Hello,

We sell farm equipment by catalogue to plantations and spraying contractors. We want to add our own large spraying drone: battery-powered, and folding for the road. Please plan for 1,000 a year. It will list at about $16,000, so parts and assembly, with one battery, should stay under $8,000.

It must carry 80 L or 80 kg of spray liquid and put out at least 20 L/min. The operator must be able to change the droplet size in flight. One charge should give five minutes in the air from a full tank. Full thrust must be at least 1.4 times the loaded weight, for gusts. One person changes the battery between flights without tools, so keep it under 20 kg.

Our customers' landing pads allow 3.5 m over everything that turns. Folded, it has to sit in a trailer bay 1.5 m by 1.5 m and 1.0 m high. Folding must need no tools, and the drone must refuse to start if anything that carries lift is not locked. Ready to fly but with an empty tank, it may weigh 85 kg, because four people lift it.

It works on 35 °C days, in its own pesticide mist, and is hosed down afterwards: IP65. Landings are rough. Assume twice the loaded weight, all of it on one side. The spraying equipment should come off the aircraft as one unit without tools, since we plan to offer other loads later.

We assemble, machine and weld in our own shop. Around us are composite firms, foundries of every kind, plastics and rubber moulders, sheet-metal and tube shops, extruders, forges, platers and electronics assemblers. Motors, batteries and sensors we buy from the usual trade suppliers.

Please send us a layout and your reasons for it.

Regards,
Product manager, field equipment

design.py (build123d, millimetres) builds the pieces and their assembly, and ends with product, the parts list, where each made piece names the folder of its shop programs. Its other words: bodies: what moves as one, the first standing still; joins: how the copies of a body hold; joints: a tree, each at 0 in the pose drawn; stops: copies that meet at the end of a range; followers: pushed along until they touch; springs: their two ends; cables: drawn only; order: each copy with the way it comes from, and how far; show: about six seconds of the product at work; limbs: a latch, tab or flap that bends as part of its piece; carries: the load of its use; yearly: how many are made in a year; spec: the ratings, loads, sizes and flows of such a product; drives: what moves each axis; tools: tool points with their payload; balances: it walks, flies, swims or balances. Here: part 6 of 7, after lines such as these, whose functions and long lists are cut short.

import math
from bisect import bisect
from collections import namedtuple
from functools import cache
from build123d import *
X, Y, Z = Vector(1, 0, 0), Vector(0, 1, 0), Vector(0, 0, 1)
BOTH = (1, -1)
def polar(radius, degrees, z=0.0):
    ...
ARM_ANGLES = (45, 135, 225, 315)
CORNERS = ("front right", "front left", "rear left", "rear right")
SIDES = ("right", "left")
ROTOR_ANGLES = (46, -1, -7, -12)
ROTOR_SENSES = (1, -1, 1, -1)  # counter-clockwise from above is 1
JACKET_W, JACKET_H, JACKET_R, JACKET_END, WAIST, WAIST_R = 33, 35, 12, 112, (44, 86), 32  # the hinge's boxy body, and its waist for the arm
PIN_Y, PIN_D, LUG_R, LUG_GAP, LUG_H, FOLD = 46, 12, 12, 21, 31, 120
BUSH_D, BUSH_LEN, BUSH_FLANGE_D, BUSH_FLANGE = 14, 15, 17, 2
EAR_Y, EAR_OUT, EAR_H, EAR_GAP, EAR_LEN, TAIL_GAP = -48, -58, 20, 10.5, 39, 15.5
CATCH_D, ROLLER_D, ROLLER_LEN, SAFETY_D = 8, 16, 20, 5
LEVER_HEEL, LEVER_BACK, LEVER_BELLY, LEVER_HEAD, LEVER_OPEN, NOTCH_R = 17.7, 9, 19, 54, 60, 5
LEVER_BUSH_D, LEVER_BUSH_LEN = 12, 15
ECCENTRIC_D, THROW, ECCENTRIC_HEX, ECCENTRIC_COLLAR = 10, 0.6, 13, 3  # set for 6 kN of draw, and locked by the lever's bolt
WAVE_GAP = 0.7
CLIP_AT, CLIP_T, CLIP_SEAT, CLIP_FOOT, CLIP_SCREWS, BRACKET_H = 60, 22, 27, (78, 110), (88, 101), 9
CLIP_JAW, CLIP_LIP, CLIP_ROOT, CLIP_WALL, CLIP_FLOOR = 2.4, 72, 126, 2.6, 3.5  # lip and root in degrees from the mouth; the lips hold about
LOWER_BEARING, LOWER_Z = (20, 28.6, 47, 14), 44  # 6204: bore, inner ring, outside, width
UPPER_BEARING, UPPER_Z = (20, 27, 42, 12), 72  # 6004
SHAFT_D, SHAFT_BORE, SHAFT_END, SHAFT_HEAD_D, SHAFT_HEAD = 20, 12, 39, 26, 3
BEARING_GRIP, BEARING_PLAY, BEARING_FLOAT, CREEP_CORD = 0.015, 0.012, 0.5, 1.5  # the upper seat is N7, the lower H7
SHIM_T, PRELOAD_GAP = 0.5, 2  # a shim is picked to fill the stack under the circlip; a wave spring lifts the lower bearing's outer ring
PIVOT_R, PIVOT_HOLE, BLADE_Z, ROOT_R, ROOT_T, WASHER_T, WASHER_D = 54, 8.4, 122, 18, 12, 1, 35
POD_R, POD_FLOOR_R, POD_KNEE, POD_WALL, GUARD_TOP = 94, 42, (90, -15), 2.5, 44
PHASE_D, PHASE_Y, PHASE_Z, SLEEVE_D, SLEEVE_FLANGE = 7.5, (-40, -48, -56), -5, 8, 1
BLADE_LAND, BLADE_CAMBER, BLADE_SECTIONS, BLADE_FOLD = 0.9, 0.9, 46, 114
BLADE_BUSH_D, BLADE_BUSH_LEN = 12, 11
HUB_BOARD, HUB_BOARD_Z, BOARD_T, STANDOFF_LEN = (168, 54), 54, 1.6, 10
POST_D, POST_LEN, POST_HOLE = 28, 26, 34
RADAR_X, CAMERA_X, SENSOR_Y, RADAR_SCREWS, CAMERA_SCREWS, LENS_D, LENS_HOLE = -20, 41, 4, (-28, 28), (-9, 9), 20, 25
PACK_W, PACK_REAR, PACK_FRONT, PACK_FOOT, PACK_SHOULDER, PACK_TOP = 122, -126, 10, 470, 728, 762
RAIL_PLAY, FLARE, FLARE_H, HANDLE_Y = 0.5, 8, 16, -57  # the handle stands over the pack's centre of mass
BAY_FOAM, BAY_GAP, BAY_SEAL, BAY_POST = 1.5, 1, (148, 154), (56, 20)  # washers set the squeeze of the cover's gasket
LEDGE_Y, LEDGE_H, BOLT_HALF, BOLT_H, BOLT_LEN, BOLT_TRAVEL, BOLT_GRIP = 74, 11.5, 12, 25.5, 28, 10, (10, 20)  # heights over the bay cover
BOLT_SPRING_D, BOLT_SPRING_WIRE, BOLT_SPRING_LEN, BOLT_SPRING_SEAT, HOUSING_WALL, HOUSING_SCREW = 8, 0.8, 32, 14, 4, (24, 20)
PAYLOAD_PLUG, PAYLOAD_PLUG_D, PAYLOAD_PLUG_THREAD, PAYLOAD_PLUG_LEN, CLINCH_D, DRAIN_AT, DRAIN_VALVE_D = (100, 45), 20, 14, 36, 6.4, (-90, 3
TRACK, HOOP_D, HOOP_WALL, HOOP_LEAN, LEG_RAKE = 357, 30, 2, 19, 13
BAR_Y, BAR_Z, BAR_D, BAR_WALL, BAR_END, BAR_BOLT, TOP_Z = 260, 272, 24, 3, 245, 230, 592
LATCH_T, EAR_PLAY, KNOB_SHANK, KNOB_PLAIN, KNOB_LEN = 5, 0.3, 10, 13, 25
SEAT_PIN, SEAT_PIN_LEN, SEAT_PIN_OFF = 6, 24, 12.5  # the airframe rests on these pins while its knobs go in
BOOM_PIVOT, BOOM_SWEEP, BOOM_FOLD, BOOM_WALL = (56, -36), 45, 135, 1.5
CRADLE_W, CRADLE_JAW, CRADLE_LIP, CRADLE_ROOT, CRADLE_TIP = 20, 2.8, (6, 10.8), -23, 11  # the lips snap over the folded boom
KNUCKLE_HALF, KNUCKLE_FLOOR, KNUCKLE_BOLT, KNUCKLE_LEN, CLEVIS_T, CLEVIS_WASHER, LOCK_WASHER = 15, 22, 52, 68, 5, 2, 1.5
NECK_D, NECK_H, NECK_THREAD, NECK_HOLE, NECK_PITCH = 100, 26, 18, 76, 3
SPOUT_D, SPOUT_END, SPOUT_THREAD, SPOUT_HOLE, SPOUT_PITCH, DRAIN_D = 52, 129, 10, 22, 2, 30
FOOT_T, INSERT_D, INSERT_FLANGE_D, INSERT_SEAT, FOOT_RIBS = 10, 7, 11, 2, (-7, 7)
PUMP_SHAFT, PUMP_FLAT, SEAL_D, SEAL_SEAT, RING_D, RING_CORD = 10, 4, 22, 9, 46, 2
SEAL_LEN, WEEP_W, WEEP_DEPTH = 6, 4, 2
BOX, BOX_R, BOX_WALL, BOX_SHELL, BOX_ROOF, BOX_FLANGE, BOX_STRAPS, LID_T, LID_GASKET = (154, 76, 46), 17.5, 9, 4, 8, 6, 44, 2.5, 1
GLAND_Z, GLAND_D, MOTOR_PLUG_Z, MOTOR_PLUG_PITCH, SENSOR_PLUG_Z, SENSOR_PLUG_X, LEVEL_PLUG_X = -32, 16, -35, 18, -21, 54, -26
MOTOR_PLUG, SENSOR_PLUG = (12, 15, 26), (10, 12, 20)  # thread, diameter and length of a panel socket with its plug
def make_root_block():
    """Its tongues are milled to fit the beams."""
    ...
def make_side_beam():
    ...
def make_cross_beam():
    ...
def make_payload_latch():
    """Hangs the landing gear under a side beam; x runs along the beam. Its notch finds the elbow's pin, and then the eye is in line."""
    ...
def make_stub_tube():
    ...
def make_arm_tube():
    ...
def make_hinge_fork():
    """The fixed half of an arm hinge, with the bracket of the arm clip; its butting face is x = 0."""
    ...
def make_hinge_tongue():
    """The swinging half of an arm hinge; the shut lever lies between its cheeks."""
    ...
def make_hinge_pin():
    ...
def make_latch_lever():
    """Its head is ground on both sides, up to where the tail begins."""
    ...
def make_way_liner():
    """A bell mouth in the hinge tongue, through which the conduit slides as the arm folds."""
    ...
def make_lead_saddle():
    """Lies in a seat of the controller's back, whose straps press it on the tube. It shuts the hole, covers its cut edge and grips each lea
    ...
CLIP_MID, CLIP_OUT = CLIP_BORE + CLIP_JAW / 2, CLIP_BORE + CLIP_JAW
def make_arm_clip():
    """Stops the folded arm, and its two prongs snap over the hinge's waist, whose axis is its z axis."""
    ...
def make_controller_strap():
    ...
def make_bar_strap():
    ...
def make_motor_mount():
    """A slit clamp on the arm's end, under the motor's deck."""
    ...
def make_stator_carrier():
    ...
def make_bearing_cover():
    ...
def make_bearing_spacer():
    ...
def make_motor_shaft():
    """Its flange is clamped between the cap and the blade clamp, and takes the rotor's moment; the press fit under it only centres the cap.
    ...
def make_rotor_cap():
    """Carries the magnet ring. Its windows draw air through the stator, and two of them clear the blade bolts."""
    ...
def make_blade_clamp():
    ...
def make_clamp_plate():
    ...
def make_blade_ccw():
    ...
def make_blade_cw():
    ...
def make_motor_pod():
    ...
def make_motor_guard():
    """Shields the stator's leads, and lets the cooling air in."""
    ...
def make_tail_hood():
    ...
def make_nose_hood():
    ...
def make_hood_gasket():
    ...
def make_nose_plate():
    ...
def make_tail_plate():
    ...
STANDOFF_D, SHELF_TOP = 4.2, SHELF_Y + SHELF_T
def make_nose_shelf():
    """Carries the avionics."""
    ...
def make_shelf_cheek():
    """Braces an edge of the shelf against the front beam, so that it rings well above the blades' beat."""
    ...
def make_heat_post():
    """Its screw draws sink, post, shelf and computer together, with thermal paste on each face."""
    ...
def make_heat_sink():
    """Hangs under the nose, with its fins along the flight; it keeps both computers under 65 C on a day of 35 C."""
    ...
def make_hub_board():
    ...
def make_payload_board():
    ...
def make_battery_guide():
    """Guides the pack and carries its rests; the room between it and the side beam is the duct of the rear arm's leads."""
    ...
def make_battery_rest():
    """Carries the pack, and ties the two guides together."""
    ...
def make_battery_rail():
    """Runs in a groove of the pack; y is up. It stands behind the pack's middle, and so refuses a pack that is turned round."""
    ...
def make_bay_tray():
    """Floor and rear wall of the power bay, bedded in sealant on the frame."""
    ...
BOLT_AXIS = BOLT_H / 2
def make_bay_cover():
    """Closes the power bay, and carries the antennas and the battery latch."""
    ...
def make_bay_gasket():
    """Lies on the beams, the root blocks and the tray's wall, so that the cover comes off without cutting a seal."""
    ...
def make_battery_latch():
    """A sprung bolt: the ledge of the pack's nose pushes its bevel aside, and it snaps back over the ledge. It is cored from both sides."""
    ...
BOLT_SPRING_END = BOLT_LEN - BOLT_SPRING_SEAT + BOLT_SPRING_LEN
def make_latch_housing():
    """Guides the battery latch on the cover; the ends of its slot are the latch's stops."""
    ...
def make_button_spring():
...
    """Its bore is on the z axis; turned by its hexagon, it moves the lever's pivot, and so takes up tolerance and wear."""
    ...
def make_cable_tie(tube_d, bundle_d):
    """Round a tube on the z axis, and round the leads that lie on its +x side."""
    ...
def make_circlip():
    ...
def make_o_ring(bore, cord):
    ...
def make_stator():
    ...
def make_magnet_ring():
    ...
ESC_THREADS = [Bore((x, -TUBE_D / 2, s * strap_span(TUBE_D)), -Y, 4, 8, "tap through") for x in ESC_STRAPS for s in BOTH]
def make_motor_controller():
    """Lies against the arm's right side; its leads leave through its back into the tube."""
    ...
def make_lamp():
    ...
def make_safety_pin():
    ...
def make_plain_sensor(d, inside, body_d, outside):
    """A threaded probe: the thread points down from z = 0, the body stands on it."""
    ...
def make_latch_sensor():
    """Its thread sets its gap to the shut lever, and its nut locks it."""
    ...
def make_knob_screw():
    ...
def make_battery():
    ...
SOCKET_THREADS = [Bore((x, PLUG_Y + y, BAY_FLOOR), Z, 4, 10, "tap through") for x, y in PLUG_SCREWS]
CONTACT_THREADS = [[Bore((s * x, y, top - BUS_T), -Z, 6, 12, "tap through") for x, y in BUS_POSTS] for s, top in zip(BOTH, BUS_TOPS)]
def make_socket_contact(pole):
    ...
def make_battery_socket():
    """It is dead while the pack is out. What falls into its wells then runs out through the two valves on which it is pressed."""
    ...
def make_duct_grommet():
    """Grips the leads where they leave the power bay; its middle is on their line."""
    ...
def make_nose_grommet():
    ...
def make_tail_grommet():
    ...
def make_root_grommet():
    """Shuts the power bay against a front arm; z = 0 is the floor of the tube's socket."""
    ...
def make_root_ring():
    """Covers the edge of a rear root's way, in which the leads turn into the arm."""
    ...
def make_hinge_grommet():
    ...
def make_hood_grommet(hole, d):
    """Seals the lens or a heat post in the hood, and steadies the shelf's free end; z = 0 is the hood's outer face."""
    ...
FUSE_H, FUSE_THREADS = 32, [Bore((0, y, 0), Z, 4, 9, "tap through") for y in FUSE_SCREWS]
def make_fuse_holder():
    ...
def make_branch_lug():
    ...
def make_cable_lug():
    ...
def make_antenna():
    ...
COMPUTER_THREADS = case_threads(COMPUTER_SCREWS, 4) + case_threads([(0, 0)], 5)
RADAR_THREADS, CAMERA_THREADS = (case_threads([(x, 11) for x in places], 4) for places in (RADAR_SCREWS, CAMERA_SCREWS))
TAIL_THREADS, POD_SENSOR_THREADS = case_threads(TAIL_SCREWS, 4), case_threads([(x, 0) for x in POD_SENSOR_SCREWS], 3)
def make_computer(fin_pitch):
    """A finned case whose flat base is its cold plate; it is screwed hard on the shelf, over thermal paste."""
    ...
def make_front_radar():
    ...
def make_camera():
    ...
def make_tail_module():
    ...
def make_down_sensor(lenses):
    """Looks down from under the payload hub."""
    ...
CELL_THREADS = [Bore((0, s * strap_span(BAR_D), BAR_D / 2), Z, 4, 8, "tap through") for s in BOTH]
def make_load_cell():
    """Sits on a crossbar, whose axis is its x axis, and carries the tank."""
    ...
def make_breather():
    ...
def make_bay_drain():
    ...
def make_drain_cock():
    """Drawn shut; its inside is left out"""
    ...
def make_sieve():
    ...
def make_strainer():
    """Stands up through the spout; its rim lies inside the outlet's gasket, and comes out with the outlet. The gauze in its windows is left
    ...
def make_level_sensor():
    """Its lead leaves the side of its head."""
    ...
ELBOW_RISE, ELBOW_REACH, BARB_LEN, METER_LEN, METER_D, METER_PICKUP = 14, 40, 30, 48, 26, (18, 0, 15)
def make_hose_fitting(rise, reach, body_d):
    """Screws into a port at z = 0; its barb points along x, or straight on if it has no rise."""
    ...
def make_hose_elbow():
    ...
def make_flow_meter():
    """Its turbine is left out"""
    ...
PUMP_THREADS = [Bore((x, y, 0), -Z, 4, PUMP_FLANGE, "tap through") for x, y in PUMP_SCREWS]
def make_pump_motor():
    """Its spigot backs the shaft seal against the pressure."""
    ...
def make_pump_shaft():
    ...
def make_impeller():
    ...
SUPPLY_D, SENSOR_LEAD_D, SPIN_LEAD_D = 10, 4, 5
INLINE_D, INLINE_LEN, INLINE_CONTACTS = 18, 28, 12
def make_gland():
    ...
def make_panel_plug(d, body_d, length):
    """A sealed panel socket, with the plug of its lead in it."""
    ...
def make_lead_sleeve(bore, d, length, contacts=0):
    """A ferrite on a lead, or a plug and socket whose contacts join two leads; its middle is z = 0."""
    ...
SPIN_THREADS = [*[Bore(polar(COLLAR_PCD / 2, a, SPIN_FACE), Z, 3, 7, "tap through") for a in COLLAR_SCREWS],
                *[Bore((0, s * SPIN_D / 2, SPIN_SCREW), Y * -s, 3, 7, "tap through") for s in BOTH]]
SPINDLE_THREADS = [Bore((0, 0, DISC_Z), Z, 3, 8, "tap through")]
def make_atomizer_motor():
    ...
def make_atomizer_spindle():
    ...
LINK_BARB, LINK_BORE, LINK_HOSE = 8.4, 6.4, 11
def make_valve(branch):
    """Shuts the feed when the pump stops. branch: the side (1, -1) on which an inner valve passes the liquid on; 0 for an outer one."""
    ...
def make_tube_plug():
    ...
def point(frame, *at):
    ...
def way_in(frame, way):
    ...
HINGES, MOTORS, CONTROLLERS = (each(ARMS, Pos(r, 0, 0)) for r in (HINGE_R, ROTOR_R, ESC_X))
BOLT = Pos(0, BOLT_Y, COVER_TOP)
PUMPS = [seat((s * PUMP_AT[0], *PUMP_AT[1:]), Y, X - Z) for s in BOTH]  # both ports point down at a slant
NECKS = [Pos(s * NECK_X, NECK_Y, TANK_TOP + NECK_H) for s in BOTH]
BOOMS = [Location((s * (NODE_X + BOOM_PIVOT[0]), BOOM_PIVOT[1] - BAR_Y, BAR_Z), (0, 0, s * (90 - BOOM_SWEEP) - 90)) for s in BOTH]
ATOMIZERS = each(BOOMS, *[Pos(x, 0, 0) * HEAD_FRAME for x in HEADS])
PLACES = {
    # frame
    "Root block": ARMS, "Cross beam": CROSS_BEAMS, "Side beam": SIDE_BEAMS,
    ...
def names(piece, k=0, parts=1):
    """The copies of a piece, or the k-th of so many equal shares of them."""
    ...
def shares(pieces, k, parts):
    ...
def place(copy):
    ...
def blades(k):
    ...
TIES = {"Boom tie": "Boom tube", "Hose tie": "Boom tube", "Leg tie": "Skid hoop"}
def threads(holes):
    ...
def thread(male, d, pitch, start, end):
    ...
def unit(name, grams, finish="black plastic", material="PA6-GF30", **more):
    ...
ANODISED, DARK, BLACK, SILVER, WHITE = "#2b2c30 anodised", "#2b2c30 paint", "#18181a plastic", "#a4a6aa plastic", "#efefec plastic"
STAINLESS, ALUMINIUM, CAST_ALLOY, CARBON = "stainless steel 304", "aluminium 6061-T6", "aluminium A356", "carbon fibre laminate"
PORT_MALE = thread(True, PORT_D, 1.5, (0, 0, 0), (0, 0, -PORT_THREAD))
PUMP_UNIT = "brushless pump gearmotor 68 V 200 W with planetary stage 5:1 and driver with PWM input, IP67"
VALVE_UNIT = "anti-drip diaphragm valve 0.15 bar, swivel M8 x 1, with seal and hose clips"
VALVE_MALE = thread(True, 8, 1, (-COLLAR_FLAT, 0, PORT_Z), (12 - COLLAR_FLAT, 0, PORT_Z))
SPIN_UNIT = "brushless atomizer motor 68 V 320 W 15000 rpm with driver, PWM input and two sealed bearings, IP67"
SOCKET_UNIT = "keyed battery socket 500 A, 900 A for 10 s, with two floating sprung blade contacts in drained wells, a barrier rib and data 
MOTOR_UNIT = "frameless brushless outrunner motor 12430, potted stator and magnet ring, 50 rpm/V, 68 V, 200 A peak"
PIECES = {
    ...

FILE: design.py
    "Lever eccentric": unit("hardened and ground eccentric bush 6 x 10 x 21, throw 0.6, with hexagon collar", 10, "stainless steel", "stainless steel 420"),
    "Lever bush": unit("PTFE-lined plain bush 10 x 12 x 15, bronze back", 4, "bronze", "phosphor bronze"),
    "Catch roller": unit("hardened roller 8 x 16 x 20 with a PTFE-lined bore", 23, "stainless steel", "stainless steel 420"),
    "Catch pin": unit(f"hardened and ground dowel pin ISO 8734 {CATCH_D} x {2 * EAR_H}", 16, "stainless steel", "stainless steel 420"),
    "Bearing spring": unit("wave spring 40 x 46 for bearing 6204, 4 free, 150 N at 2", 2, "blackened steel", "spring steel"),
    "Shaft shim": unit("shim ring DIN 988 20 x 28, 0.2 to 0.8 as measured", 1.2, "blackened steel", "spring steel"),
    "Bay post": unit("hexagon spacer M5 x 70", 10, "aluminium", ALUMINIUM, threads=threads(POST_THREADS)),
    **{name: unit("cable tie 4 x 200", 1, material="PA6", flexible=True) for name in TIES},
    "Beam nut": unit("countersunk rivet nut M5", 2, "stainless steel", STAINLESS, threads=thread(False, 5, 0.8, (0, 0, 0), (0, 0, -13))),
    "Pod sleeve": unit("flanged spacer sleeve 5.3 x 8 x 2.5", 1.4, "stainless steel", STAINLESS),
    "Root grommet": unit("split grommet 36 mm for three leads", 11, "black rubber", "rubber EPDM"),
    "Root ring": unit("ring grommet 31 x 36", 3, "black rubber", "rubber EPDM"),
    "Hinge grommet": unit("split grommet 44 mm for conduit 22", 20, "black rubber", "rubber EPDM"),
    "Bay drain": unit("push-in one-way drain valve, 10 mm", 1, "black rubber", "rubber EPDM"),
    "Nose grommet": unit("split grommet 24 mm for twelve leads", 16, "black rubber", "rubber EPDM"),
    "Tail grommet": unit("split grommet 24 mm for two leads", 10, "black rubber", "rubber EPDM"),
    "Lens grommet": unit("grommet 20 x 25 for a 2.5 mm wall", 2, "black rubber", "rubber EPDM"),
    "Post grommet": unit("grommet 28 x 34 for a 2.5 mm wall", 3, "black rubber", "rubber EPDM"),
    "Fuse holder": unit("two-way fuse holder with fuses 60 A and 5 A, 125 V DC", 45, material="PA6-GF30 V0", threads=threads(FUSE_THREADS)),
    "Branch lug": unit("crimp ring terminal 6 mm2 M6", 3, "tin", "copper"),
    "Circlip": unit("circlip DIN 471 20 x 1.2", 1.5, "stainless steel", "stainless spring steel 301"),
    "Hinge bush": unit("flanged bronze bush 12 x 14 x 17", 7, "bronze", "phosphor bronze"),
    "Blade bush": unit("bronze bush 8 x 12 x 11", 6, "bronze", "phosphor bronze"),
    "Blade washer": unit("polymer thrust washer 8.4 x 35 x 1", 1.3, material="acetal (POM)"),
    "Boom washer": unit("nylon friction washer 8.4 x 28 x 1", 0.7, material="PA6"),
    "Clevis washer": unit("large washer ISO 7093 M8", 6, "stainless steel", STAINLESS),
    "Safety pin": unit("ball lock pin 5 x 40", 14, DARK, STAINLESS),
    "Payload screw": unit("star knob shoulder screw M8 x 12, shank 10 x 13", 32, threads=thread(True, 8, 1.25, (0, 0, -KNOB_PLAIN), (0, 0, -KNOB_LEN))),
    "Stator": unit(MOTOR_UNIT, 1650, "copper", "electrical steel M270-35A"), "Magnet ring": unit(MOTOR_UNIT, 780, "#2c3338 paint", "mild steel S235"),
    "Motor controller": unit("field-oriented motor controller 18S 200 A with CAN and PWM inputs, lamp output and switch input, finned case, IP67", 720,
                             "#333437 paint", "aluminium A380", threads=threads(ESC_THREADS)),
    "Lamp": unit("LED navigation lamp 12 V 2 W, 22 mm", 12, material="PC"),
    "Latch sensor": unit("inductive proximity switch M5 x 0.5 for all metals, range 1.5 mm, 12 V, with lock nut", 4, "stainless steel", STAINLESS,
                         threads=thread(True, 5, 0.5, (0, 0, 0), (0, 0, -14))),
    "Battery": unit("lithium battery pack 18S 68.4 V 40 Ah, 15C and 25C for 10 s, with protection, thermistors, fuse, precharge, main switch and skirted plug", 17000,
                    "#dfe0df plastic", "PC-ABS V0"),
    "Battery socket": unit(SOCKET_UNIT, 230, material="PA6-GF30 V0", threads=threads(SOCKET_THREADS)),
    **{f"{pole} contact": unit(SOCKET_UNIT, 150, "silver", "copper", threads=threads(holes)) for pole, holes in zip(("Plus", "Minus"), CONTACT_THREADS)},
    "Duct grommet": unit("split cable grommet 23 x 70 for four leads", 15, "black rubber", "rubber EPDM"),
    "Cable lug": unit("crimp ring terminal 16 mm2 M5", 8, "tin", "copper"),
    "Payload connector": unit("sealed payload connector 100 V 60 A with CAN, M20 panel socket and plug", 70,
                              threads=thread(True, PAYLOAD_PLUG_D, 1.5, (0, 0, 0), (0, 0, -PAYLOAD_PLUG_THREAD))),
    "Antenna": unit("RTK GNSS helix antenna 5 V, M12 stud", 70, material="ASA", threads=thread(True, 12, 1, (0, 0, 0), (0, 0, -11))),
    "Flight controller": unit("flight controller with dual RTK receiver, three CAN ports, a serial port, PWM outputs and two 12 V inputs, 5 W, "
                              "cold-plate base, inertial sensors damped inside", 230, "aluminium", "aluminium A380", threads=threads(COMPUTER_THREADS)),
    "Vision computer": unit("vision computer 24 to 80 V 15 W with its regulator, CAN and Ethernet, cold-plate base", 280, DARK, "aluminium A380",
                            threads=threads(COMPUTER_THREADS)),
    "Front radar": unit("4D imaging radar 77 GHz 12 V 3 W with CAN", 90, threads=threads(RADAR_THREADS)),
    "Vision camera": unit("vision camera 5 V 1 W, IP67", 45, threads=threads(CAMERA_THREADS)),
    "Tail module": unit("rear radar with CAN, and link radio with its own serial port and Ethernet, 12 V 3 W", 240, threads=threads(TAIL_THREADS)),
    "Terrain radar": unit("terrain radar 24 GHz 12 V 1.5 W with CAN, IP67", 75, threads=threads(POD_SENSOR_THREADS)),
    "Multispectral camera": unit("multispectral camera 12 V 3 W with CAN, IP67", 110, threads=threads(POD_SENSOR_THREADS)),
    "Load cell": unit("load cell 200 kg with overload stop and amplifier, 12 V, output 0 to 3 V, IP67", 130, DARK, ALUMINIUM, threads=threads(CELL_THREADS)),
    "Tank insert": unit("flanged knurled insert M5 x 9.5", 2, "stainless steel", "stainless steel 316",
                        threads=thread(False, 5, 0.8, (0, 0, INSERT_SEAT - FOOT_T), (0, 0, 1.5))),
    "Breather": unit("push-in two-way breather with splash baffle, 14 mm", 3, "black rubber", "rubber FKM"),
    "Drain cock": unit("quarter-turn drain cock M10 x 1, with seal", 8, material="PP", threads=thread(True, 10, 1, (0, 0, 0), (0, 0, -9))),
    "Level plug": unit("sealed in-line plug and socket, three poles", 9), "Lead ferrite": unit("clip-on ferrite for a 4 mm lead", 4),
    "Sieve": unit("filler sieve basket 75 mm", 22, "white plastic", "PP"), "Tube plug": unit("tube end plug 24 x 1.5", 4, "black rubber", "rubber EPDM"),
    "Outlet barb": unit("hose barb M14 x 1.5 for 12 mm hose, with seal and hose clip", 8, material="PP", threads=PORT_MALE),
    "Hose elbow": unit("swivel hose elbow M14 x 1.5 for 12 mm hose, with bleed screw, seal and hose clip", 14, material="PP", threads=PORT_MALE),
    "Flow meter": unit("flow meter 1 to 20 L/min 12 V, open-collector pulses, in line, swivel M14 x 1.5, with seal and hose clip", 60, material="PP", threads=PORT_MALE),
    "Level sensor": unit("optical low-level sensor M10 x 1 with a 42 mm stem, 12 V, open collector, with seal", 12, material="PPSU",
                         threads=thread(True, 10, 1, (0, 0, 0), (0, 0, -LEVEL_BOSS_HOLES[0].depth))),
    "Strainer": unit("suction strainer 20 x 60 with rim, stainless gauze 50 mesh", 5, "white plastic", "PP"),
    "Pump motor": unit(PUMP_UNIT, 480, DARK, "aluminium A380", threads=threads(PUMP_THREADS)),
    "Pump shaft": unit(PUMP_UNIT, 39, "stainless steel", "stainless steel 316"),
    "Impeller": unit("flexible impeller 38 x 24 for a bore of 36, eight vanes, D bore", 12, "black rubber", "rubber FKM"),
    "Shaft seal": unit("pressure shaft seal 10 x 22 x 6, short supported lip, 4 bar at 4000 rpm", 3, "black rubber", "rubber FKM"),
    "Gland": unit("cable gland M16 x 1.5", 6, material="PA6", threads=thread(True, GLAND_D, 1.5, (0, 0, 0), (0, 0, -BOX_WALL))),
    **{name: unit(f"keyed panel socket M{d} x 1 with pigtails of 100 mm and its plug, {poles}, IP67", grams, threads=thread(True, d, 1, (0, 0, 0), (0, 0, -BOX_WALL)))
       for name, d, poles, grams in (("Motor plug", MOTOR_PLUG[0], "three poles 12 A 250 V", 16), ("Sensor plug", SENSOR_PLUG[0], "four poles 3 A", 8))},
    "Atomizer motor": unit(SPIN_UNIT, 260, "#4a5153 paint", ALUMINIUM, threads=threads(SPIN_THREADS)),
    "Atomizer spindle": unit(SPIN_UNIT, 14, "stainless steel", "stainless steel 316", threads=threads(SPINDLE_THREADS)),
    **{f"Inner valve {side}": unit(f"{VALVE_UNIT}, 12 mm inlet and 8 mm branch to the {side}", 32, material="PP", threads=VALVE_MALE) for side in SIDES},
    "Outer valve": unit(f"{VALVE_UNIT}, 8 mm inlet", 28, material="PP", threads=VALVE_MALE),
}
PLANNED_THREADS = {
    "Filler neck": thread(True, NECK_D, NECK_PITCH, (0, 0, 0), (0, 0, -NECK_THREAD)),
    "Spout": thread(True, SPOUT_D, SPOUT_PITCH, (0, 0, 0), (0, 0, -SPOUT_THREAD)),
    "Filler cap": thread(False, NECK_D, NECK_PITCH, (0, 0, FILLER_FOOT), (0, 0, 0)),
    "Outlet nut": thread(False, SPOUT_D, SPOUT_PITCH, (0, 0, UNION_TOP), (0, 0, OUTLET_SHOULDER))}
for piece, planned in PLANNED_THREADS.items():
    PIECES[piece]["threads"] = planned

ON_ARM = ("Hinge tongue", "Hinge bush", "Way liner", "Latch sensor", "Catch pin", "Catch roller", "Arm tube", "Tongue bolt", "Motor controller", "Controller strap",
          "Controller screw", "Motor mount", "Jaw screw", "Pod sleeve", "Mount bolt", "Motor pod", "Motor guard", "Lamp", "Motor screw", "Stator carrier", "Stator",
          "Stator dowel", "Lead saddle", "Bearing cover", "Bearing spring", "Bearing O-ring", "Lower bearing outer", "Upper bearing outer")
ON_ROTOR = ("Lower bearing inner", "Upper bearing inner", "Bearing spacer", "Motor shaft", "Shaft shim", "Circlip", "Rotor cap", "Magnet ring", "Blade clamp",
            "Clamp plate", "Clamp screw", "Blade washer", "Blade bolt", "Blade nut")
ON_BOOM = ("Boom knuckle", "Boom tube", "Knuckle bolt", "Knuckle nut", "Tube plug", "Atomizer head", "Head bolt", "Head nut", "Head screw", "Atomizer motor",
           "Feed collar", "Collar screw", "Outer valve", "Boom tie", "Hose tie")
DISCS = [f"disc {side} {spot}" for side in SIDES for spot in ("inner", "outer")]
BODIES = {"frame": ["Cross beam-1"], "battery": ["Battery-1"], "battery latch": ["Battery latch-1"]}
JOINTS, STOPS, DRIVES, LIMBS, FOLLOWERS = [], [], [], [], []


def joint(name, on, at, axis=Z, kind="hinge", **more):
    JOINTS.append({"name": name, "type": kind, "on": on, "moves": name, "at": list(at), "axis": list(axis), **more})


def jaws(name, clip, held, box, root, axis, bend):
    """A clip's two jaws, which what it holds pushes apart. box and root are those of the first; the second is mirrored in the coordinate that axis leaves."""
    for j, s in enumerate(BOTH):
        flip = (lambda x, y, z: [x, s * y, z]) if axis == Z else (lambda x, y, z: [x, y, s * z])
        low, high = zip(*map(sorted, zip(*(flip(*corner) for corner in box))))
        LIMBS.append({"name": f"{name} {j + 1}", "of": clip, "box": [list(low), list(high)], "at": list(point(place(clip), *flip(*root))),
                      "axis": list(way_in(place(clip), axis * s)), "range": [0, bend]})
        FOLLOWERS.append({"joint": f"{name} {j + 1}", "between": [f"{name} {j + 1}", held], "toward": -1})


def stowed(k):
    """A rotor with both blades folded back along its arm."""
    return {f"rotor {CORNERS[k]}": ARM_ANGLES[k] + 90 - ROTOR_ANGLES[k], f"blade {CORNERS[k]} 1": 90, f"blade {CORNERS[k]} 2": -90}

for k, corner in enumerate(CORNERS):
    arm, rotor, lever, pin = (f"{part} {corner}" for part in ("arm", "rotor", "lever", "safety pin"))
    BODIES |= {arm: shares(ON_ARM, k, 4), rotor: shares(ON_ROTOR, k, 4), lever: shares(("Latch lever", "Lever bush"), k, 4), pin: names("Safety pin", k, 4)}
    joint(arm, "frame", point(HINGES[k], 0, PIN_Y, 0), range=[0, FOLD], after={lever: -LEVER_OPEN, **stowed(k), **stowed((k + 1) % 4)},
          holds_by=[f"Hinge bush-{2 * k + 2}", f"Hinge fork-{k + 1}"])
    joint(pin, arm, PLACES["Safety pin"][k].position, kind="slide", range=[0, 60], loose=True)  # its balls lock it until its button is pressed
    joint(lever, "frame", PLACES["Latch lever"][k].position, range=[-LEVER_OPEN, 0], holds_by=[f"Lever spring-{k + 1}", f"Latch lever-{k + 1}"])
    root = polar(CLIP_MID, CLIP_ROOT - 6)
    jaws(f"arm jaw {corner}", f"Arm clip-{k + 1}", f"Hinge tongue-{k + 1}", ((root.X, WAIST_R / 2, -CLIP_T), (WAIST_R, 2 * WAIST_R, CLIP_T)), tuple(root), Z, 4.5)
    joint(rotor, arm, MOTORS[k].position)
    for j, copy in enumerate(blades(k)):
        BODIES[f"blade {corner} {j + 1}"] = [copy, f"Blade bush-{2 * k + j + 1}"]
        joint(f"blade {corner} {j + 1}", rotor, place(copy).position, range=[-BLADE_FOLD, BLADE_FOLD], holds_by=[f"Blade washer-{4 * k + 2 * j + 1}", copy])
    STOPS += [{"joint": arm, "at": 0, "between": [f"Hinge tongue-{k + 1}", f"Hinge fork-{k + 1}"]},
              {"joint": arm, "at": FOLD, "between": [f"Hinge tongue-{k + 1}", f"Arm clip-{k + 1}"]},
              {"joint": lever, "at": 0, "between": [f"Latch lever-{k + 1}", f"Catch roller-{k + 1}"]},
              {"joint": lever, "at": -LEVER_OPEN, "between": [f"Latch lever-{k + 1}", f"Hinge fork-{k + 1}"]}]
    DRIVES.append({"joint": rotor, "by": [f"Stator-{k + 1}", f"Magnet ring-{k + 1}"], "rated": 30, "peak": 38, "speed": 2600 * 6, "brake": False})
for k, (side, s) in enumerate(zip(SIDES, BOTH)):
    boom, pump = f"boom {side}", f"pump {side}"
    cap, root = f"filler cap {side}", CRADLE_ROOT + 1.5
    BODIES |= {boom: [*shares(ON_BOOM, k, 2), f"Inner valve {side}-1"], pump: shares(("Pump shaft", "Impeller"), k, 2),
               cap: shares(("Filler cap", "Cap gasket"), k, 2)}
    joint(cap, "frame", NECKS[k].position, kind="screw", pitch=NECK_PITCH, range=[0, 360 * NECK_THREAD / NECK_PITCH], comes_out=True)
    joint(boom, "frame", BOOMS[k].position, Z * s, range=[0, BOOM_FOLD], holds_by=[f"Boom washer-{2 * k + 1}", f"Boom knuckle-{k + 1}"])
    joint(pump, "frame", PUMPS[k].position, Y * s)
    jaws(f"boom jaw {side}", f"Boom cradle-{k + 1}", f"Boom tube-{k + 1}", ((root, -CRADLE_W, CRADLE_LIP[1] - 0.7), (CRADLE_TIP + 1, CRADLE_W, 20)),
         (root, 0, (BAR_D + CRADLE_JAW) / 2), -Y, 3)
    STOPS += [{"joint": boom, "at": 0, "between": [f"Boom knuckle-{k + 1}", f"Boom tee {side}-1"]},
              {"joint": boom, "at": BOOM_FOLD, "between": [f"Boom tube-{k + 1}", f"Boom cradle-{k + 1}"]}]
    DRIVES.append({"joint": pump, "by": [f"Pump motor-{k + 1}", f"Pump shaft-{k + 1}"], "rated": 0.56, "peak": 1.5, "speed": 3200 * 6, "brake": False})
for k, disc in enumerate(DISCS):
    BODIES[disc] = shares(("Atomizer spindle", "Atomizer disc", "Disc screw"), k, 4)
    joint(disc, f"boom {SIDES[k // 2]}", ATOMIZERS[k].position, way_in(ATOMIZERS[k], -Z))
    DRIVES.append({"joint": disc, "by": [f"Atomizer motor-{k + 1}", f"Atomizer spindle-{k + 1}"], "rated": 0.2, "peak": 0.3, "speed": 15000 * 6,
                   "brake": False})
joint("battery latch", "frame", BOLT.position, Y, kind="slide", range=[0, BOLT_TRAVEL])
joint("battery", "frame", (0, HANDLE_Y, PACK_FOOT), kind="slide", range=[0, 320], comes_out=True, after={"battery latch": BOLT_TRAVEL},
      holds_by=["Battery latch-1", "Battery-1"])
STOPS += [{"joint": "battery", "at": 0, "between": ["Battery-1", "Battery rest-1"]},
          *[{"joint": "battery latch", "at": at, "between": ["Battery latch-1", "Latch housing-1"]} for at in (0, BOLT_TRAVEL)]]


def running(turns):
    """Rotors, pumps and discs at work; the rotors stop across their arms."""
    rotors = {f"rotor {corner}": stowed(k)[f"rotor {corner}"] % 360 + 360 * (turns * sense - (sense < 0))
              for k, (corner, sense) in enumerate(zip(CORNERS, ROTOR_SENSES))}
    return {**rotors, **{f"pump {side}": 360 * turns for side in SIDES}, **dict.fromkeys(DISCS, 720 * turns)}


def flow(bar, bore, start, end):
    return {"of": "water", "bar": bar, "bore": bore, "in": list(start), "out": list(end)}


def all_four(name, value):
    return {name.format(corner): value for corner in CORNERS}


if __name__ == "__main__":
    assembly = Compound(children=[
        *[at * make_root_block() for at in PLACES["Root block"]],  # Root block
        *[at * make_cross_beam() for at in PLACES["Cross beam"]],  # Cross beam
        *[at * make_side_beam() for at in PLACES["Side beam"]],  # Side beam
        *[at * make_screw(*SCREWS["Beam screw"]) for at in PLACES["Beam screw"]],  # Beam screw
        *[at * make_rivet_nut() for at in PLACES["Beam nut"]],  # Beam nut
        *[at * make_battery_rest() for at in PLACES["Battery rest"]],  # Battery rest
        *[at * make_screw(*SCREWS["Rest screw"]) for at in PLACES["Rest screw"]],  # Rest screw
        *[at * make_battery_rail() for at in PLACES["Battery rail"]],  # Battery rail
        *[at * make_screw(*SCREWS["Rail screw"]) for at in PLACES["Rail screw"]],  # Rail screw
        *[at * make_battery_guide() for at in PLACES["Battery guide"]],  # Battery guide
        *[at * make_screw(*SCREWS["Guide screw"]) for at in PLACES["Guide screw"]],  # Guide screw
        *[at * make_payload_latch() for at in PLACES["Payload latch"]],  # Payload latch
        *[at * make_screw(*SCREWS["Latch plate screw"]) for at in PLACES["Latch plate screw"]],  # Latch plate screw
        *[at * make_dowel(SEAT_PIN, SEAT_PIN_LEN) for at in PLACES["Seat pin"]],  # Seat pin
        *[at * make_ring(10.5, 18, LOCK_WASHER) for at in PLACES["Payload washer"]],  # Payload washer
        *[at * make_knob_screw() for at in PLACES["Payload screw"]],  # Payload screw
        *[at * make_bay_tray() for at in PLACES["Bay tray"]],  # Bay tray
        *[at * make_bay_cover() for at in PLACES["Bay cover"]],  # Bay cover
        *[at * make_bay_gasket() for at in PLACES["Bay gasket"]],  # Bay gasket
        *[at * make_ring(5.3, 10, BAY_GAP) for at in PLACES["Bay spacer"]],  # Bay spacer
        *[at * make_bay_post() for at in PLACES["Bay post"]],  # Bay post
        *[at * make_bay_drain() for at in PLACES["Bay drain"]],  # Bay drain
        *[at * make_root_grommet() for at in PLACES["Root grommet"]],  # Root grommet
        *[at * make_root_ring() for at in PLACES["Root ring"]],  # Root ring
        *[at * make_battery_socket() for at in PLACES["Battery socket"]],  # Battery socket
        *[at * make_socket_contact(0) for at in PLACES["Plus contact"]],  # Plus contact
        *[at * make_socket_contact(1) for at in PLACES["Minus contact"]],  # Minus contact
        *[at * make_battery() for at in PLACES["Battery"]],  # Battery
        *[at * make_duct_grommet() for at in PLACES["Duct grommet"]],  # Duct grommet
        *[at * make_socket_seal() for at in PLACES["Socket seal"]],  # Socket seal
        *[at * make_bus_bar() for at in PLACES["Bus bar"]],  # Bus bar
        *[at * make_return_bar() for at in PLACES["Return bar"]],  # Return bar
        *[at * make_cable_lug() for at in PLACES["Cable lug"]],  # Cable lug
        *[at * make_screw(*SCREWS["Lug screw"]) for at in PLACES["Lug screw"]],  # Lug screw
        *[at * make_screw(*SCREWS["Bay screw"]) for at in PLACES["Bay screw"]],  # Bay screw
        *[at * make_screw(*SCREWS["Socket screw"]) for at in PLACES["Socket screw"]],  # Socket screw
        *[at * make_screw(*SCREWS["Terminal screw"]) for at in PLACES["Terminal screw"]],  # Terminal screw
        *[at * make_branch_lug() for at in PLACES["Branch lug"]],  # Branch lug
        *[at * make_fuse_holder() for at in PLACES["Fuse holder"]],  # Fuse holder
        *[at * make_screw(*SCREWS["Fuse screw"]) for at in PLACES["Fuse screw"]],  # Fuse screw
        *[at * make_plain_sensor(PAYLOAD_PLUG_D, PAYLOAD_PLUG_THREAD, 28, PAYLOAD_PLUG_LEN) for at in PLACES["Payload connector"]],  # Payload connector
        *[at * make_thin_nut(PAYLOAD_PLUG_D, 30, 10) for at in PLACES["Connector nut"]],  # Connector nut
        *[at * make_antenna() for at in PLACES["Antenna"]],  # Antenna
        *[at * make_thin_nut(12, 18, 6) for at in PLACES["Antenna nut"]],  # Antenna nut
        *[at * make_battery_latch() for at in PLACES["Battery latch"]],  # Battery latch
        *[at * make_latch_housing() for at in PLACES["Latch housing"]],  # Latch housing
        *[at * make_button_spring() for at in PLACES["Button spring"]],  # Button spring
        *[at * make_screw(*SCREWS["Button screw"]) for at in PLACES["Button screw"]],  # Button screw
        *[at * make_flanged_sleeve(5, CLINCH_D, 0.9, 8.7, 2) for at in PLACES["Button nut"]],  # Button nut
        *[at * make_nose_plate() for at in PLACES["Nose plate"]],  # Nose plate
        *[at * make_tail_plate() for at in PLACES["Tail plate"]],  # Tail plate
        *[at * make_nose_hood() for at in PLACES["Nose hood"]],  # Nose hood
        *[at * make_tail_hood() for at in PLACES["Tail hood"]],  # Tail hood
        *[at * make_hood_gasket() for at in PLACES["Hood gasket"]],  # Hood gasket
        *[at * make_nose_shelf() for at in PLACES["Nose shelf"]],  # Nose shelf
        *[at * make_shelf_cheek() for at in PLACES["Shelf cheek"]],  # Shelf cheek
        *[at * make_screw(*SCREWS["Shelf screw"]) for at in PLACES["Shelf screw"]],  # Shelf screw
        *[at * make_screw(*SCREWS["Cheek screw"]) for at in PLACES["Cheek screw"]],  # Cheek screw
        *[at * make_nose_grommet() for at in PLACES["Nose grommet"]],  # Nose grommet
        *[at * make_tail_grommet() for at in PLACES["Tail grommet"]],  # Tail grommet
        *[at * make_hood_grommet(LENS_HOLE, LENS_D) for at in PLACES["Lens grommet"]],  # Lens grommet
        *[at * make_hood_grommet(POST_HOLE, POST_D) for at in PLACES["Post grommet"]],  # Post grommet
        *[at * make_heat_post() for at in PLACES["Heat post"]],  # Heat post
        *[at * make_heat_sink() for at in PLACES["Heat sink"]],  # Heat sink
        *[at * make_screw(*SCREWS["Sink screw"]) for at in PLACES["Sink screw"]],  # Sink screw
        *[at * make_screw(*SCREWS["Hood plate screw"]) for at in PLACES["Hood plate screw"]],  # Hood plate screw
        *[at * make_screw(*SCREWS["Hood screw"]) for at in PLACES["Hood screw"]],  # Hood screw
        *[at * make_hub_board() for at in PLACES["Hub board"]],  # Hub board
        *[at * make_payload_board() for at in PLACES["Payload board"]],  # Payload board
        *[at * make_ring(3, STANDOFF_D, STANDOFF_LEN) for at in PLACES["Shelf standoff"]],  # Shelf standoff
        *[at * make_screw(*SCREWS["Board screw"]) for at in PLACES["Board screw"]],  # Board screw
        *[at * make_computer(6) for at in PLACES["Flight controller"]],  # Flight controller
        *[at * make_computer(5) for at in PLACES["Vision computer"]],  # Vision computer
        *[at * make_screw(*SCREWS["Avionics screw"]) for at in PLACES["Avionics screw"]],  # Avionics screw
        *[at * make_front_radar() for at in PLACES["Front radar"]],  # Front radar
        *[at * make_camera() for at in PLACES["Vision camera"]],  # Vision camera
        *[at * make_screw(*SCREWS["Sensor screw"]) for at in PLACES["Sensor screw"]],  # Sensor screw
        *[at * make_tail_module() for at in PLACES["Tail module"]],  # Tail module
        *[at * make_screw(*SCREWS["Tail screw"]) for at in PLACES["Tail screw"]],  # Tail screw
        *[at * make_stub_tube() for at in PLACES["Stub tube"]],  # Stub tube
        *[at * make_arm_tube() for at in PLACES["Arm tube"]],  # Arm tube
        *[at * make_hinge_fork() for at in PLACES["Hinge fork"]],  # Hinge fork
        *[at * make_hinge_tongue() for at in PLACES["Hinge tongue"]],  # Hinge tongue
        *[at * make_screw(*SCREWS["Root bolt"]) for at in PLACES["Root bolt"]],  # Root bolt
        *[at * make_screw(*SCREWS["Fork bolt"]) for at in PLACES["Fork bolt"]],  # Fork bolt
        *[at * make_screw(*SCREWS["Tongue bolt"]) for at in PLACES["Tongue bolt"]],  # Tongue bolt
        *[at * make_flanged_sleeve(PIN_D + 0.03, BUSH_D + 0.04, BUSH_LEN, BUSH_FLANGE_D, BUSH_FLANGE) for at in PLACES["Hinge bush"]],  # Hinge bush
        *[at * make_hinge_pin() for at in PLACES["Hinge pin"]],  # Hinge pin
        *[at * make_ring(10.5, 20, 2) for at in PLACES["Hinge washer"]],  # Hinge washer
        *[at * make_locknut(NUTS["Hinge nut"]) for at in PLACES["Hinge nut"]],  # Hinge nut
        *[at * make_latch_lever() for at in PLACES["Latch lever"]],  # Latch lever
        *[at * make_ring(ECCENTRIC_D + 0.02, LEVER_BUSH_D + 0.04, LEVER_BUSH_LEN) for at in PLACES["Lever bush"]],  # Lever bush
        *[at * make_ring(10.2, 16, WAVE_GAP) for at in PLACES["Lever spring"]],  # Lever spring
        *[at * make_eccentric() for at in PLACES["Lever eccentric"]],  # Lever eccentric
        *[at * make_pivot_bolt(*PIVOT_BOLTS["Lever bolt"]) for at in PLACES["Lever bolt"]],  # Lever bolt
        *[at * make_locknut(NUTS["Lever nut"]) for at in PLACES["Lever nut"]],  # Lever nut
        *[at * make_dowel(CATCH_D, 2 * EAR_H) for at in PLACES["Catch pin"]],  # Catch pin
        *[at * make_ring(CATCH_D + 0.04, ROLLER_D, ROLLER_LEN) for at in PLACES["Catch roller"]],  # Catch roller
        *[at * make_hinge_grommet() for at in PLACES["Hinge grommet"]],  # Hinge grommet
        *[at * make_way_liner() for at in PLACES["Way liner"]],  # Way liner
        *[at * make_safety_pin() for at in PLACES["Safety pin"]],  # Safety pin
        *[at * make_latch_sensor() for at in PLACES["Latch sensor"]],  # Latch sensor
        *[at * make_arm_clip() for at in PLACES["Arm clip"]],  # Arm clip
        *[at * make_screw(*SCREWS["Clip screw"]) for at in PLACES["Clip screw"]],  # Clip screw
        *[at * make_motor_controller() for at in PLACES["Motor controller"]],  # Motor controller
        *[at * make_lead_saddle() for at in PLACES["Lead saddle"]],  # Lead saddle
        *[at * make_controller_strap() for at in PLACES["Controller strap"]],  # Controller strap
        *[at * make_screw(*SCREWS["Controller screw"]) for at in PLACES["Controller screw"]],  # Controller screw
        *[at * make_motor_mount() for at in PLACES["Motor mount"]],  # Motor mount
        *[at * make_motor_pod() for at in PLACES["Motor pod"]],  # Motor pod
        *[at * make_motor_guard() for at in PLACES["Motor guard"]],  # Motor guard
        *[at * make_stator_carrier() for at in PLACES["Stator carrier"]],  # Stator carrier
        *[at * make_stator() for at in PLACES["Stator"]],  # Stator
        *[at * make_bearing_cover() for at in PLACES["Bearing cover"]],  # Bearing cover
        *[at * make_screw(*SCREWS["Jaw screw"]) for at in PLACES["Jaw screw"]],  # Jaw screw
        *[at * make_flanged_sleeve(5.3, SLEEVE_D, POD_WALL, 13, SLEEVE_FLANGE) for at in PLACES["Pod sleeve"]],  # Pod sleeve
        *[at * make_screw(*SCREWS["Mount bolt"]) for at in PLACES["Mount bolt"]],  # Mount bolt
        *[at * make_screw(*SCREWS["Motor screw"]) for at in PLACES["Motor screw"]],  # Motor screw
        *[at * make_dowel(3, 12) for at in PLACES["Stator dowel"]],  # Stator dowel
        *[at * make_lamp() for at in PLACES["Lamp"]],  # Lamp
        *[at * make_ring(LOWER_BEARING[1] + 0.6, *LOWER_BEARING[2:]) for at in PLACES["Lower bearing outer"]],  # Lower bearing outer
        *[at * make_ring(*LOWER_BEARING[:2], LOWER_BEARING[3]) for at in PLACES["Lower bearing inner"]],  # Lower bearing inner
        *[at * make_ring(UPPER_BEARING[1] + 0.6, *UPPER_BEARING[2:]) for at in PLACES["Upper bearing outer"]],  # Upper bearing outer
        *[at * make_ring(*UPPER_BEARING[:2], UPPER_BEARING[3]) for at in PLACES["Upper bearing inner"]],  # Upper bearing inner
        *[at * make_bearing_spacer() for at in PLACES["Bearing spacer"]],  # Bearing spacer
        *[at * make_motor_shaft() for at in PLACES["Motor shaft"]],  # Motor shaft
        *[at * make_rotor_cap() for at in PLACES["Rotor cap"]],  # Rotor cap
        *[at * make_magnet_ring() for at in PLACES["Magnet ring"]],  # Magnet ring
        *[at * make_blade_clamp() for at in PLACES["Blade clamp"]],  # Blade clamp
        *[at * make_circlip() for at in PLACES["Circlip"]],  # Circlip
        *[at * make_ring(SHAFT_D + 0.1, 28, SHIM_T) for at in PLACES["Shaft shim"]],  # Shaft shim
        *[at * make_ring(40, 46, PRELOAD_GAP) for at in PLACES["Bearing spring"]],  # Bearing spring
        *[at * make_o_ring(LOWER_BEARING[2], CREEP_CORD) for at in PLACES["Bearing O-ring"]],  # Bearing O-ring
        *[at * make_clamp_plate() for at in PLACES["Clamp plate"]],  # Clamp plate
        *[at * make_screw(*SCREWS["Clamp screw"]) for at in PLACES["Clamp screw"]],  # Clamp screw
        *[at * make_blade_ccw() for at in PLACES["Blade CCW"]],  # Blade CCW
        *[at * make_blade_cw() for at in PLACES["Blade CW"]],  # Blade CW
        *[at * make_ring(8.06, BLADE_BUSH_D + 0.04, BLADE_BUSH_LEN) for at in PLACES["Blade bush"]],  # Blade bush
        *[at * make_ring(8.4, WASHER_D, WASHER_T) for at in PLACES["Blade washer"]],  # Blade washer
        *[at * make_pivot_bolt(*PIVOT_BOLTS["Blade bolt"]) for at in PLACES["Blade bolt"]],  # Blade bolt
        *[at * make_locknut(NUTS["Blade nut"]) for at in PLACES["Blade nut"]],  # Blade nut
        *[at * make_skid_hoop() for at in PLACES["Skid hoop"]],  # Skid hoop
        *[at * make_gear_elbow() for at in PLACES["Gear elbow"]],  # Gear elbow
        *[at * make_crossbar() for at in PLACES["Crossbar"]],  # Crossbar
        *[at * make_top_bar() for at in PLACES["Top bar"]],  # Top bar
        *[at * make_clip_tee_right() for at in PLACES["Clip tee right"]],  # Clip tee right
        *[at * make_boom_tee_right() for at in PLACES["Boom tee right"]],  # Boom tee right
        *[at * make_clip_tee_left() for at in PLACES["Clip tee left"]],  # Clip tee left
        *[at * make_boom_cradle() for at in PLACES["Boom cradle"]],  # Boom cradle
        *[at * make_screw(*SCREWS["Cradle screw"]) for at in PLACES["Cradle screw"]],  # Cradle screw
        *[at * make_boom_tee_left() for at in PLACES["Boom tee left"]],  # Boom tee left
        *[at * make_screw(*SCREWS["Elbow bolt"]) for at in PLACES["Elbow bolt"]],  # Elbow bolt
        *[at * make_locknut(NUTS["Elbow nut"]) for at in PLACES["Elbow nut"]],  # Elbow nut
        *[at * make_screw(*SCREWS["Leg bolt"]) for at in PLACES["Leg bolt"]],  # Leg bolt
        *[at * make_locknut(NUTS["Leg nut"]) for at in PLACES["Leg nut"]],  # Leg nut
        *[at * make_screw(*SCREWS["Crossbar bolt"]) for at in PLACES["Crossbar bolt"]],  # Crossbar bolt
        *[at * make_locknut(NUTS["Crossbar nut"]) for at in PLACES["Crossbar nut"]],  # Crossbar nut
        *[at * make_bar_strap() for at in PLACES["Bar strap"]],  # Bar strap
        *[at * make_screw(*SCREWS["Strap screw"]) for at in PLACES["Strap screw"]],  # Strap screw
        *[at * make_tank() for at in PLACES["Tank"]],  # Tank
        *[at * make_load_cell() for at in PLACES["Load cell"]],  # Load cell
        *[at * make_cell_pad() for at in PLACES["Cell pad"]],  # Cell pad
        *[at * make_flanged_sleeve(5, INSERT_D + 0.06, FOOT_T - INSERT_SEAT, INSERT_FLANGE_D, 1.5) for at in PLACES["Tank insert"]],  # Tank insert
        *[at * make_screw(*SCREWS["Cell screw"]) for at in PLACES["Cell screw"]],  # Cell screw
        *[at * make_breather() for at in PLACES["Breather"]],  # Breather
        *[at * make_spout() for at in PLACES["Spout"]],  # Spout
        *[at * make_filler_neck() for at in PLACES["Filler neck"]],  # Filler neck
        *[at * make_sieve() for at in PLACES["Sieve"]],  # Sieve
        *[at * make_cap_gasket() for at in PLACES["Cap gasket"]],  # Cap gasket
        *[at * make_filler_cap() for at in PLACES["Filler cap"]],  # Filler cap
        *[at * make_outlet() for at in PLACES["Outlet"]],  # Outlet
        *[at * make_outlet_nut() for at in PLACES["Outlet nut"]],  # Outlet nut
        *[at * make_drain_cock() for at in PLACES["Drain cock"]],  # Drain cock
        *[at * make_outlet_gasket() for at in PLACES["Outlet gasket"]],  # Outlet gasket
        *[at * make_hose_fitting(0, BARB_LEN, 0) for at in PLACES["Outlet barb"]],  # Outlet barb
        *[at * make_strainer() for at in PLACES["Strainer"]],  # Strainer
        *[at * make_level_boss() for at in PLACES["Level boss"]],  # Level boss
        *[at * make_level_sensor() for at in PLACES["Level sensor"]],  # Level sensor
        *[at * make_lead_sleeve(SENSOR_LEAD_D, INLINE_D, INLINE_LEN, INLINE_CONTACTS) for at in PLACES["Level plug"]],  # Level plug
        *[at * make_lead_sleeve(SENSOR_LEAD_D, 11, 14) for at in PLACES["Lead ferrite"]],  # Lead ferrite
        *[at * make_pump_motor() for at in PLACES["Pump motor"]],  # Pump motor
        *[at * make_pump_shaft() for at in PLACES["Pump shaft"]],  # Pump shaft
        *[at * make_pump_casing() for at in PLACES["Pump casing"]],  # Pump casing
        *[at * make_pump_liner() for at in PLACES["Pump liner"]],  # Pump liner
        *[at * make_impeller() for at in PLACES["Impeller"]],  # Impeller
        *[at * make_pump_cover() for at in PLACES["Pump cover"]],  # Pump cover
        *[at * make_pump_bracket() for at in PLACES["Pump bracket"]],  # Pump bracket
        *[at * make_screw(*SCREWS["Bracket screw"]) for at in PLACES["Bracket screw"]],  # Bracket screw
        *[at * make_ring(PUMP_SHAFT - 0.3, SEAL_D + 0.25, SEAL_LEN) for at in PLACES["Shaft seal"]],  # Shaft seal
        *[at * make_o_ring(RING_D, RING_CORD) for at in PLACES["Pump O-ring"]],  # Pump O-ring
        *[at * make_hose_elbow() for at in PLACES["Hose elbow"]],  # Hose elbow
        *[at * make_flow_meter() for at in PLACES["Flow meter"]],  # Flow meter
        *[at * make_screw(*SCREWS["Pump screw"]) for at in PLACES["Pump screw"]],  # Pump screw
        *[at * make_hub_box() for at in PLACES["Hub box"]],  # Hub box
        *[at * make_hub_gasket() for at in PLACES["Hub gasket"]],  # Hub gasket
        *[at * make_hub_lid() for at in PLACES["Hub lid"]],  # Hub lid
        *[at * make_gland() for at in PLACES["Gland"]],  # Gland
        *[at * make_panel_plug(*MOTOR_PLUG) for at in PLACES["Motor plug"]],  # Motor plug
        *[at * make_panel_plug(*SENSOR_PLUG) for at in PLACES["Sensor plug"]],  # Sensor plug
        *[at * make_screw(*SCREWS["Lid screw"]) for at in PLACES["Lid screw"]],  # Lid screw
        *[at * make_screw(*SCREWS["Lid sensor screw"]) for at in PLACES["Lid sensor screw"]],  # Lid sensor screw
        *[at * make_down_sensor(0) for at in PLACES["Terrain radar"]],  # Terrain radar
        *[at * make_down_sensor(4) for at in PLACES["Multispectral camera"]],  # Multispectral camera
        *[at * make_sensor_gasket() for at in PLACES["Sensor gasket"]],  # Sensor gasket
        *[at * make_boom_knuckle() for at in PLACES["Boom knuckle"]],  # Boom knuckle
        *[at * make_boom_tube() for at in PLACES["Boom tube"]],  # Boom tube
        *[at * make_ring(8.4, 28, WASHER_T) for at in PLACES["Boom washer"]],  # Boom washer
        *[at * make_ring(8.4, 24, CLEVIS_WASHER) for at in PLACES["Clevis washer"]],  # Clevis washer
        *[at * make_screw(*SCREWS["Boom bolt"]) for at in PLACES["Boom bolt"]],  # Boom bolt
        *[at * make_ring(8.4, 16, LOCK_WASHER) for at in PLACES["Wing washer"]],  # Wing washer
        *[at * make_wing_nut() for at in PLACES["Wing nut"]],  # Wing nut
        *[at * make_tube_plug() for at in PLACES["Tube plug"]],  # Tube plug
        *[at * make_screw(*SCREWS["Knuckle bolt"]) for at in PLACES["Knuckle bolt"]],  # Knuckle bolt
        *[at * make_locknut(NUTS["Knuckle nut"]) for at in PLACES["Knuckle nut"]],  # Knuckle nut
        *[at * make_screw(*SCREWS["Head bolt"]) for at in PLACES["Head bolt"]],  # Head bolt
        *[at * make_locknut(NUTS["Head nut"]) for at in PLACES["Head nut"]],  # Head nut
        *[at * make_atomizer_head() for at in PLACES["Atomizer head"]],  # Atomizer head
        *[at * make_atomizer_motor() for at in PLACES["Atomizer motor"]],  # Atomizer motor
        *[at * make_atomizer_spindle() for at in PLACES["Atomizer spindle"]],  # Atomizer spindle
        *[at * make_feed_collar() for at in PLACES["Feed collar"]],  # Feed collar
        *[at * make_valve(1) for at in PLACES["Inner valve right"]],  # Inner valve right
        *[at * make_valve(-1) for at in PLACES["Inner valve left"]],  # Inner valve left
        *[at * make_valve(0) for at in PLACES["Outer valve"]],  # Outer valve
        *[at * make_cable_tie(BAR_D, 2 * SPIN_LEAD_D) for at in PLACES["Boom tie"]],  # Boom tie
        *[at * make_cable_tie(BAR_D, LINK_HOSE + 4) for at in PLACES["Hose tie"]],  # Hose tie
        *[at * make_cable_tie(HOOP_D, SUPPLY_D) for at in PLACES["Leg tie"]],  # Leg tie
        *[at * make_atomizer_disc() for at in PLACES["Atomizer disc"]],  # Atomizer disc
        *[at * make_screw(*SCREWS["Head screw"]) for at in PLACES["Head screw"]],  # Head screw
        *[at * make_screw(*SCREWS["Collar screw"]) for at in PLACES["Collar screw"]],  # Collar screw
        *[at * make_screw(*SCREWS["Disc screw"]) for at in PLACES["Disc screw"]],  # Disc screw
    ])

product = {
    "name": "Agricultural spraying drone", "yearly": 1000, "pieces": PIECES, "bodies": BODIES, "joints": JOINTS, "stops": STOPS, "drives": DRIVES,
    "balances": True, "limbs": LIMBS, "followers": FOLLOWERS,

    "springs": [{"copy": "Button spring-1", "from": ["frame", list(point(BOLT, 0, BOLT_SPRING_END, BOLT_AXIS))],
                 "to": ["battery latch", list(point(BOLT, 0, BOLT_LEN - BOLT_SPRING_SEAT, BOLT_AXIS))]}],
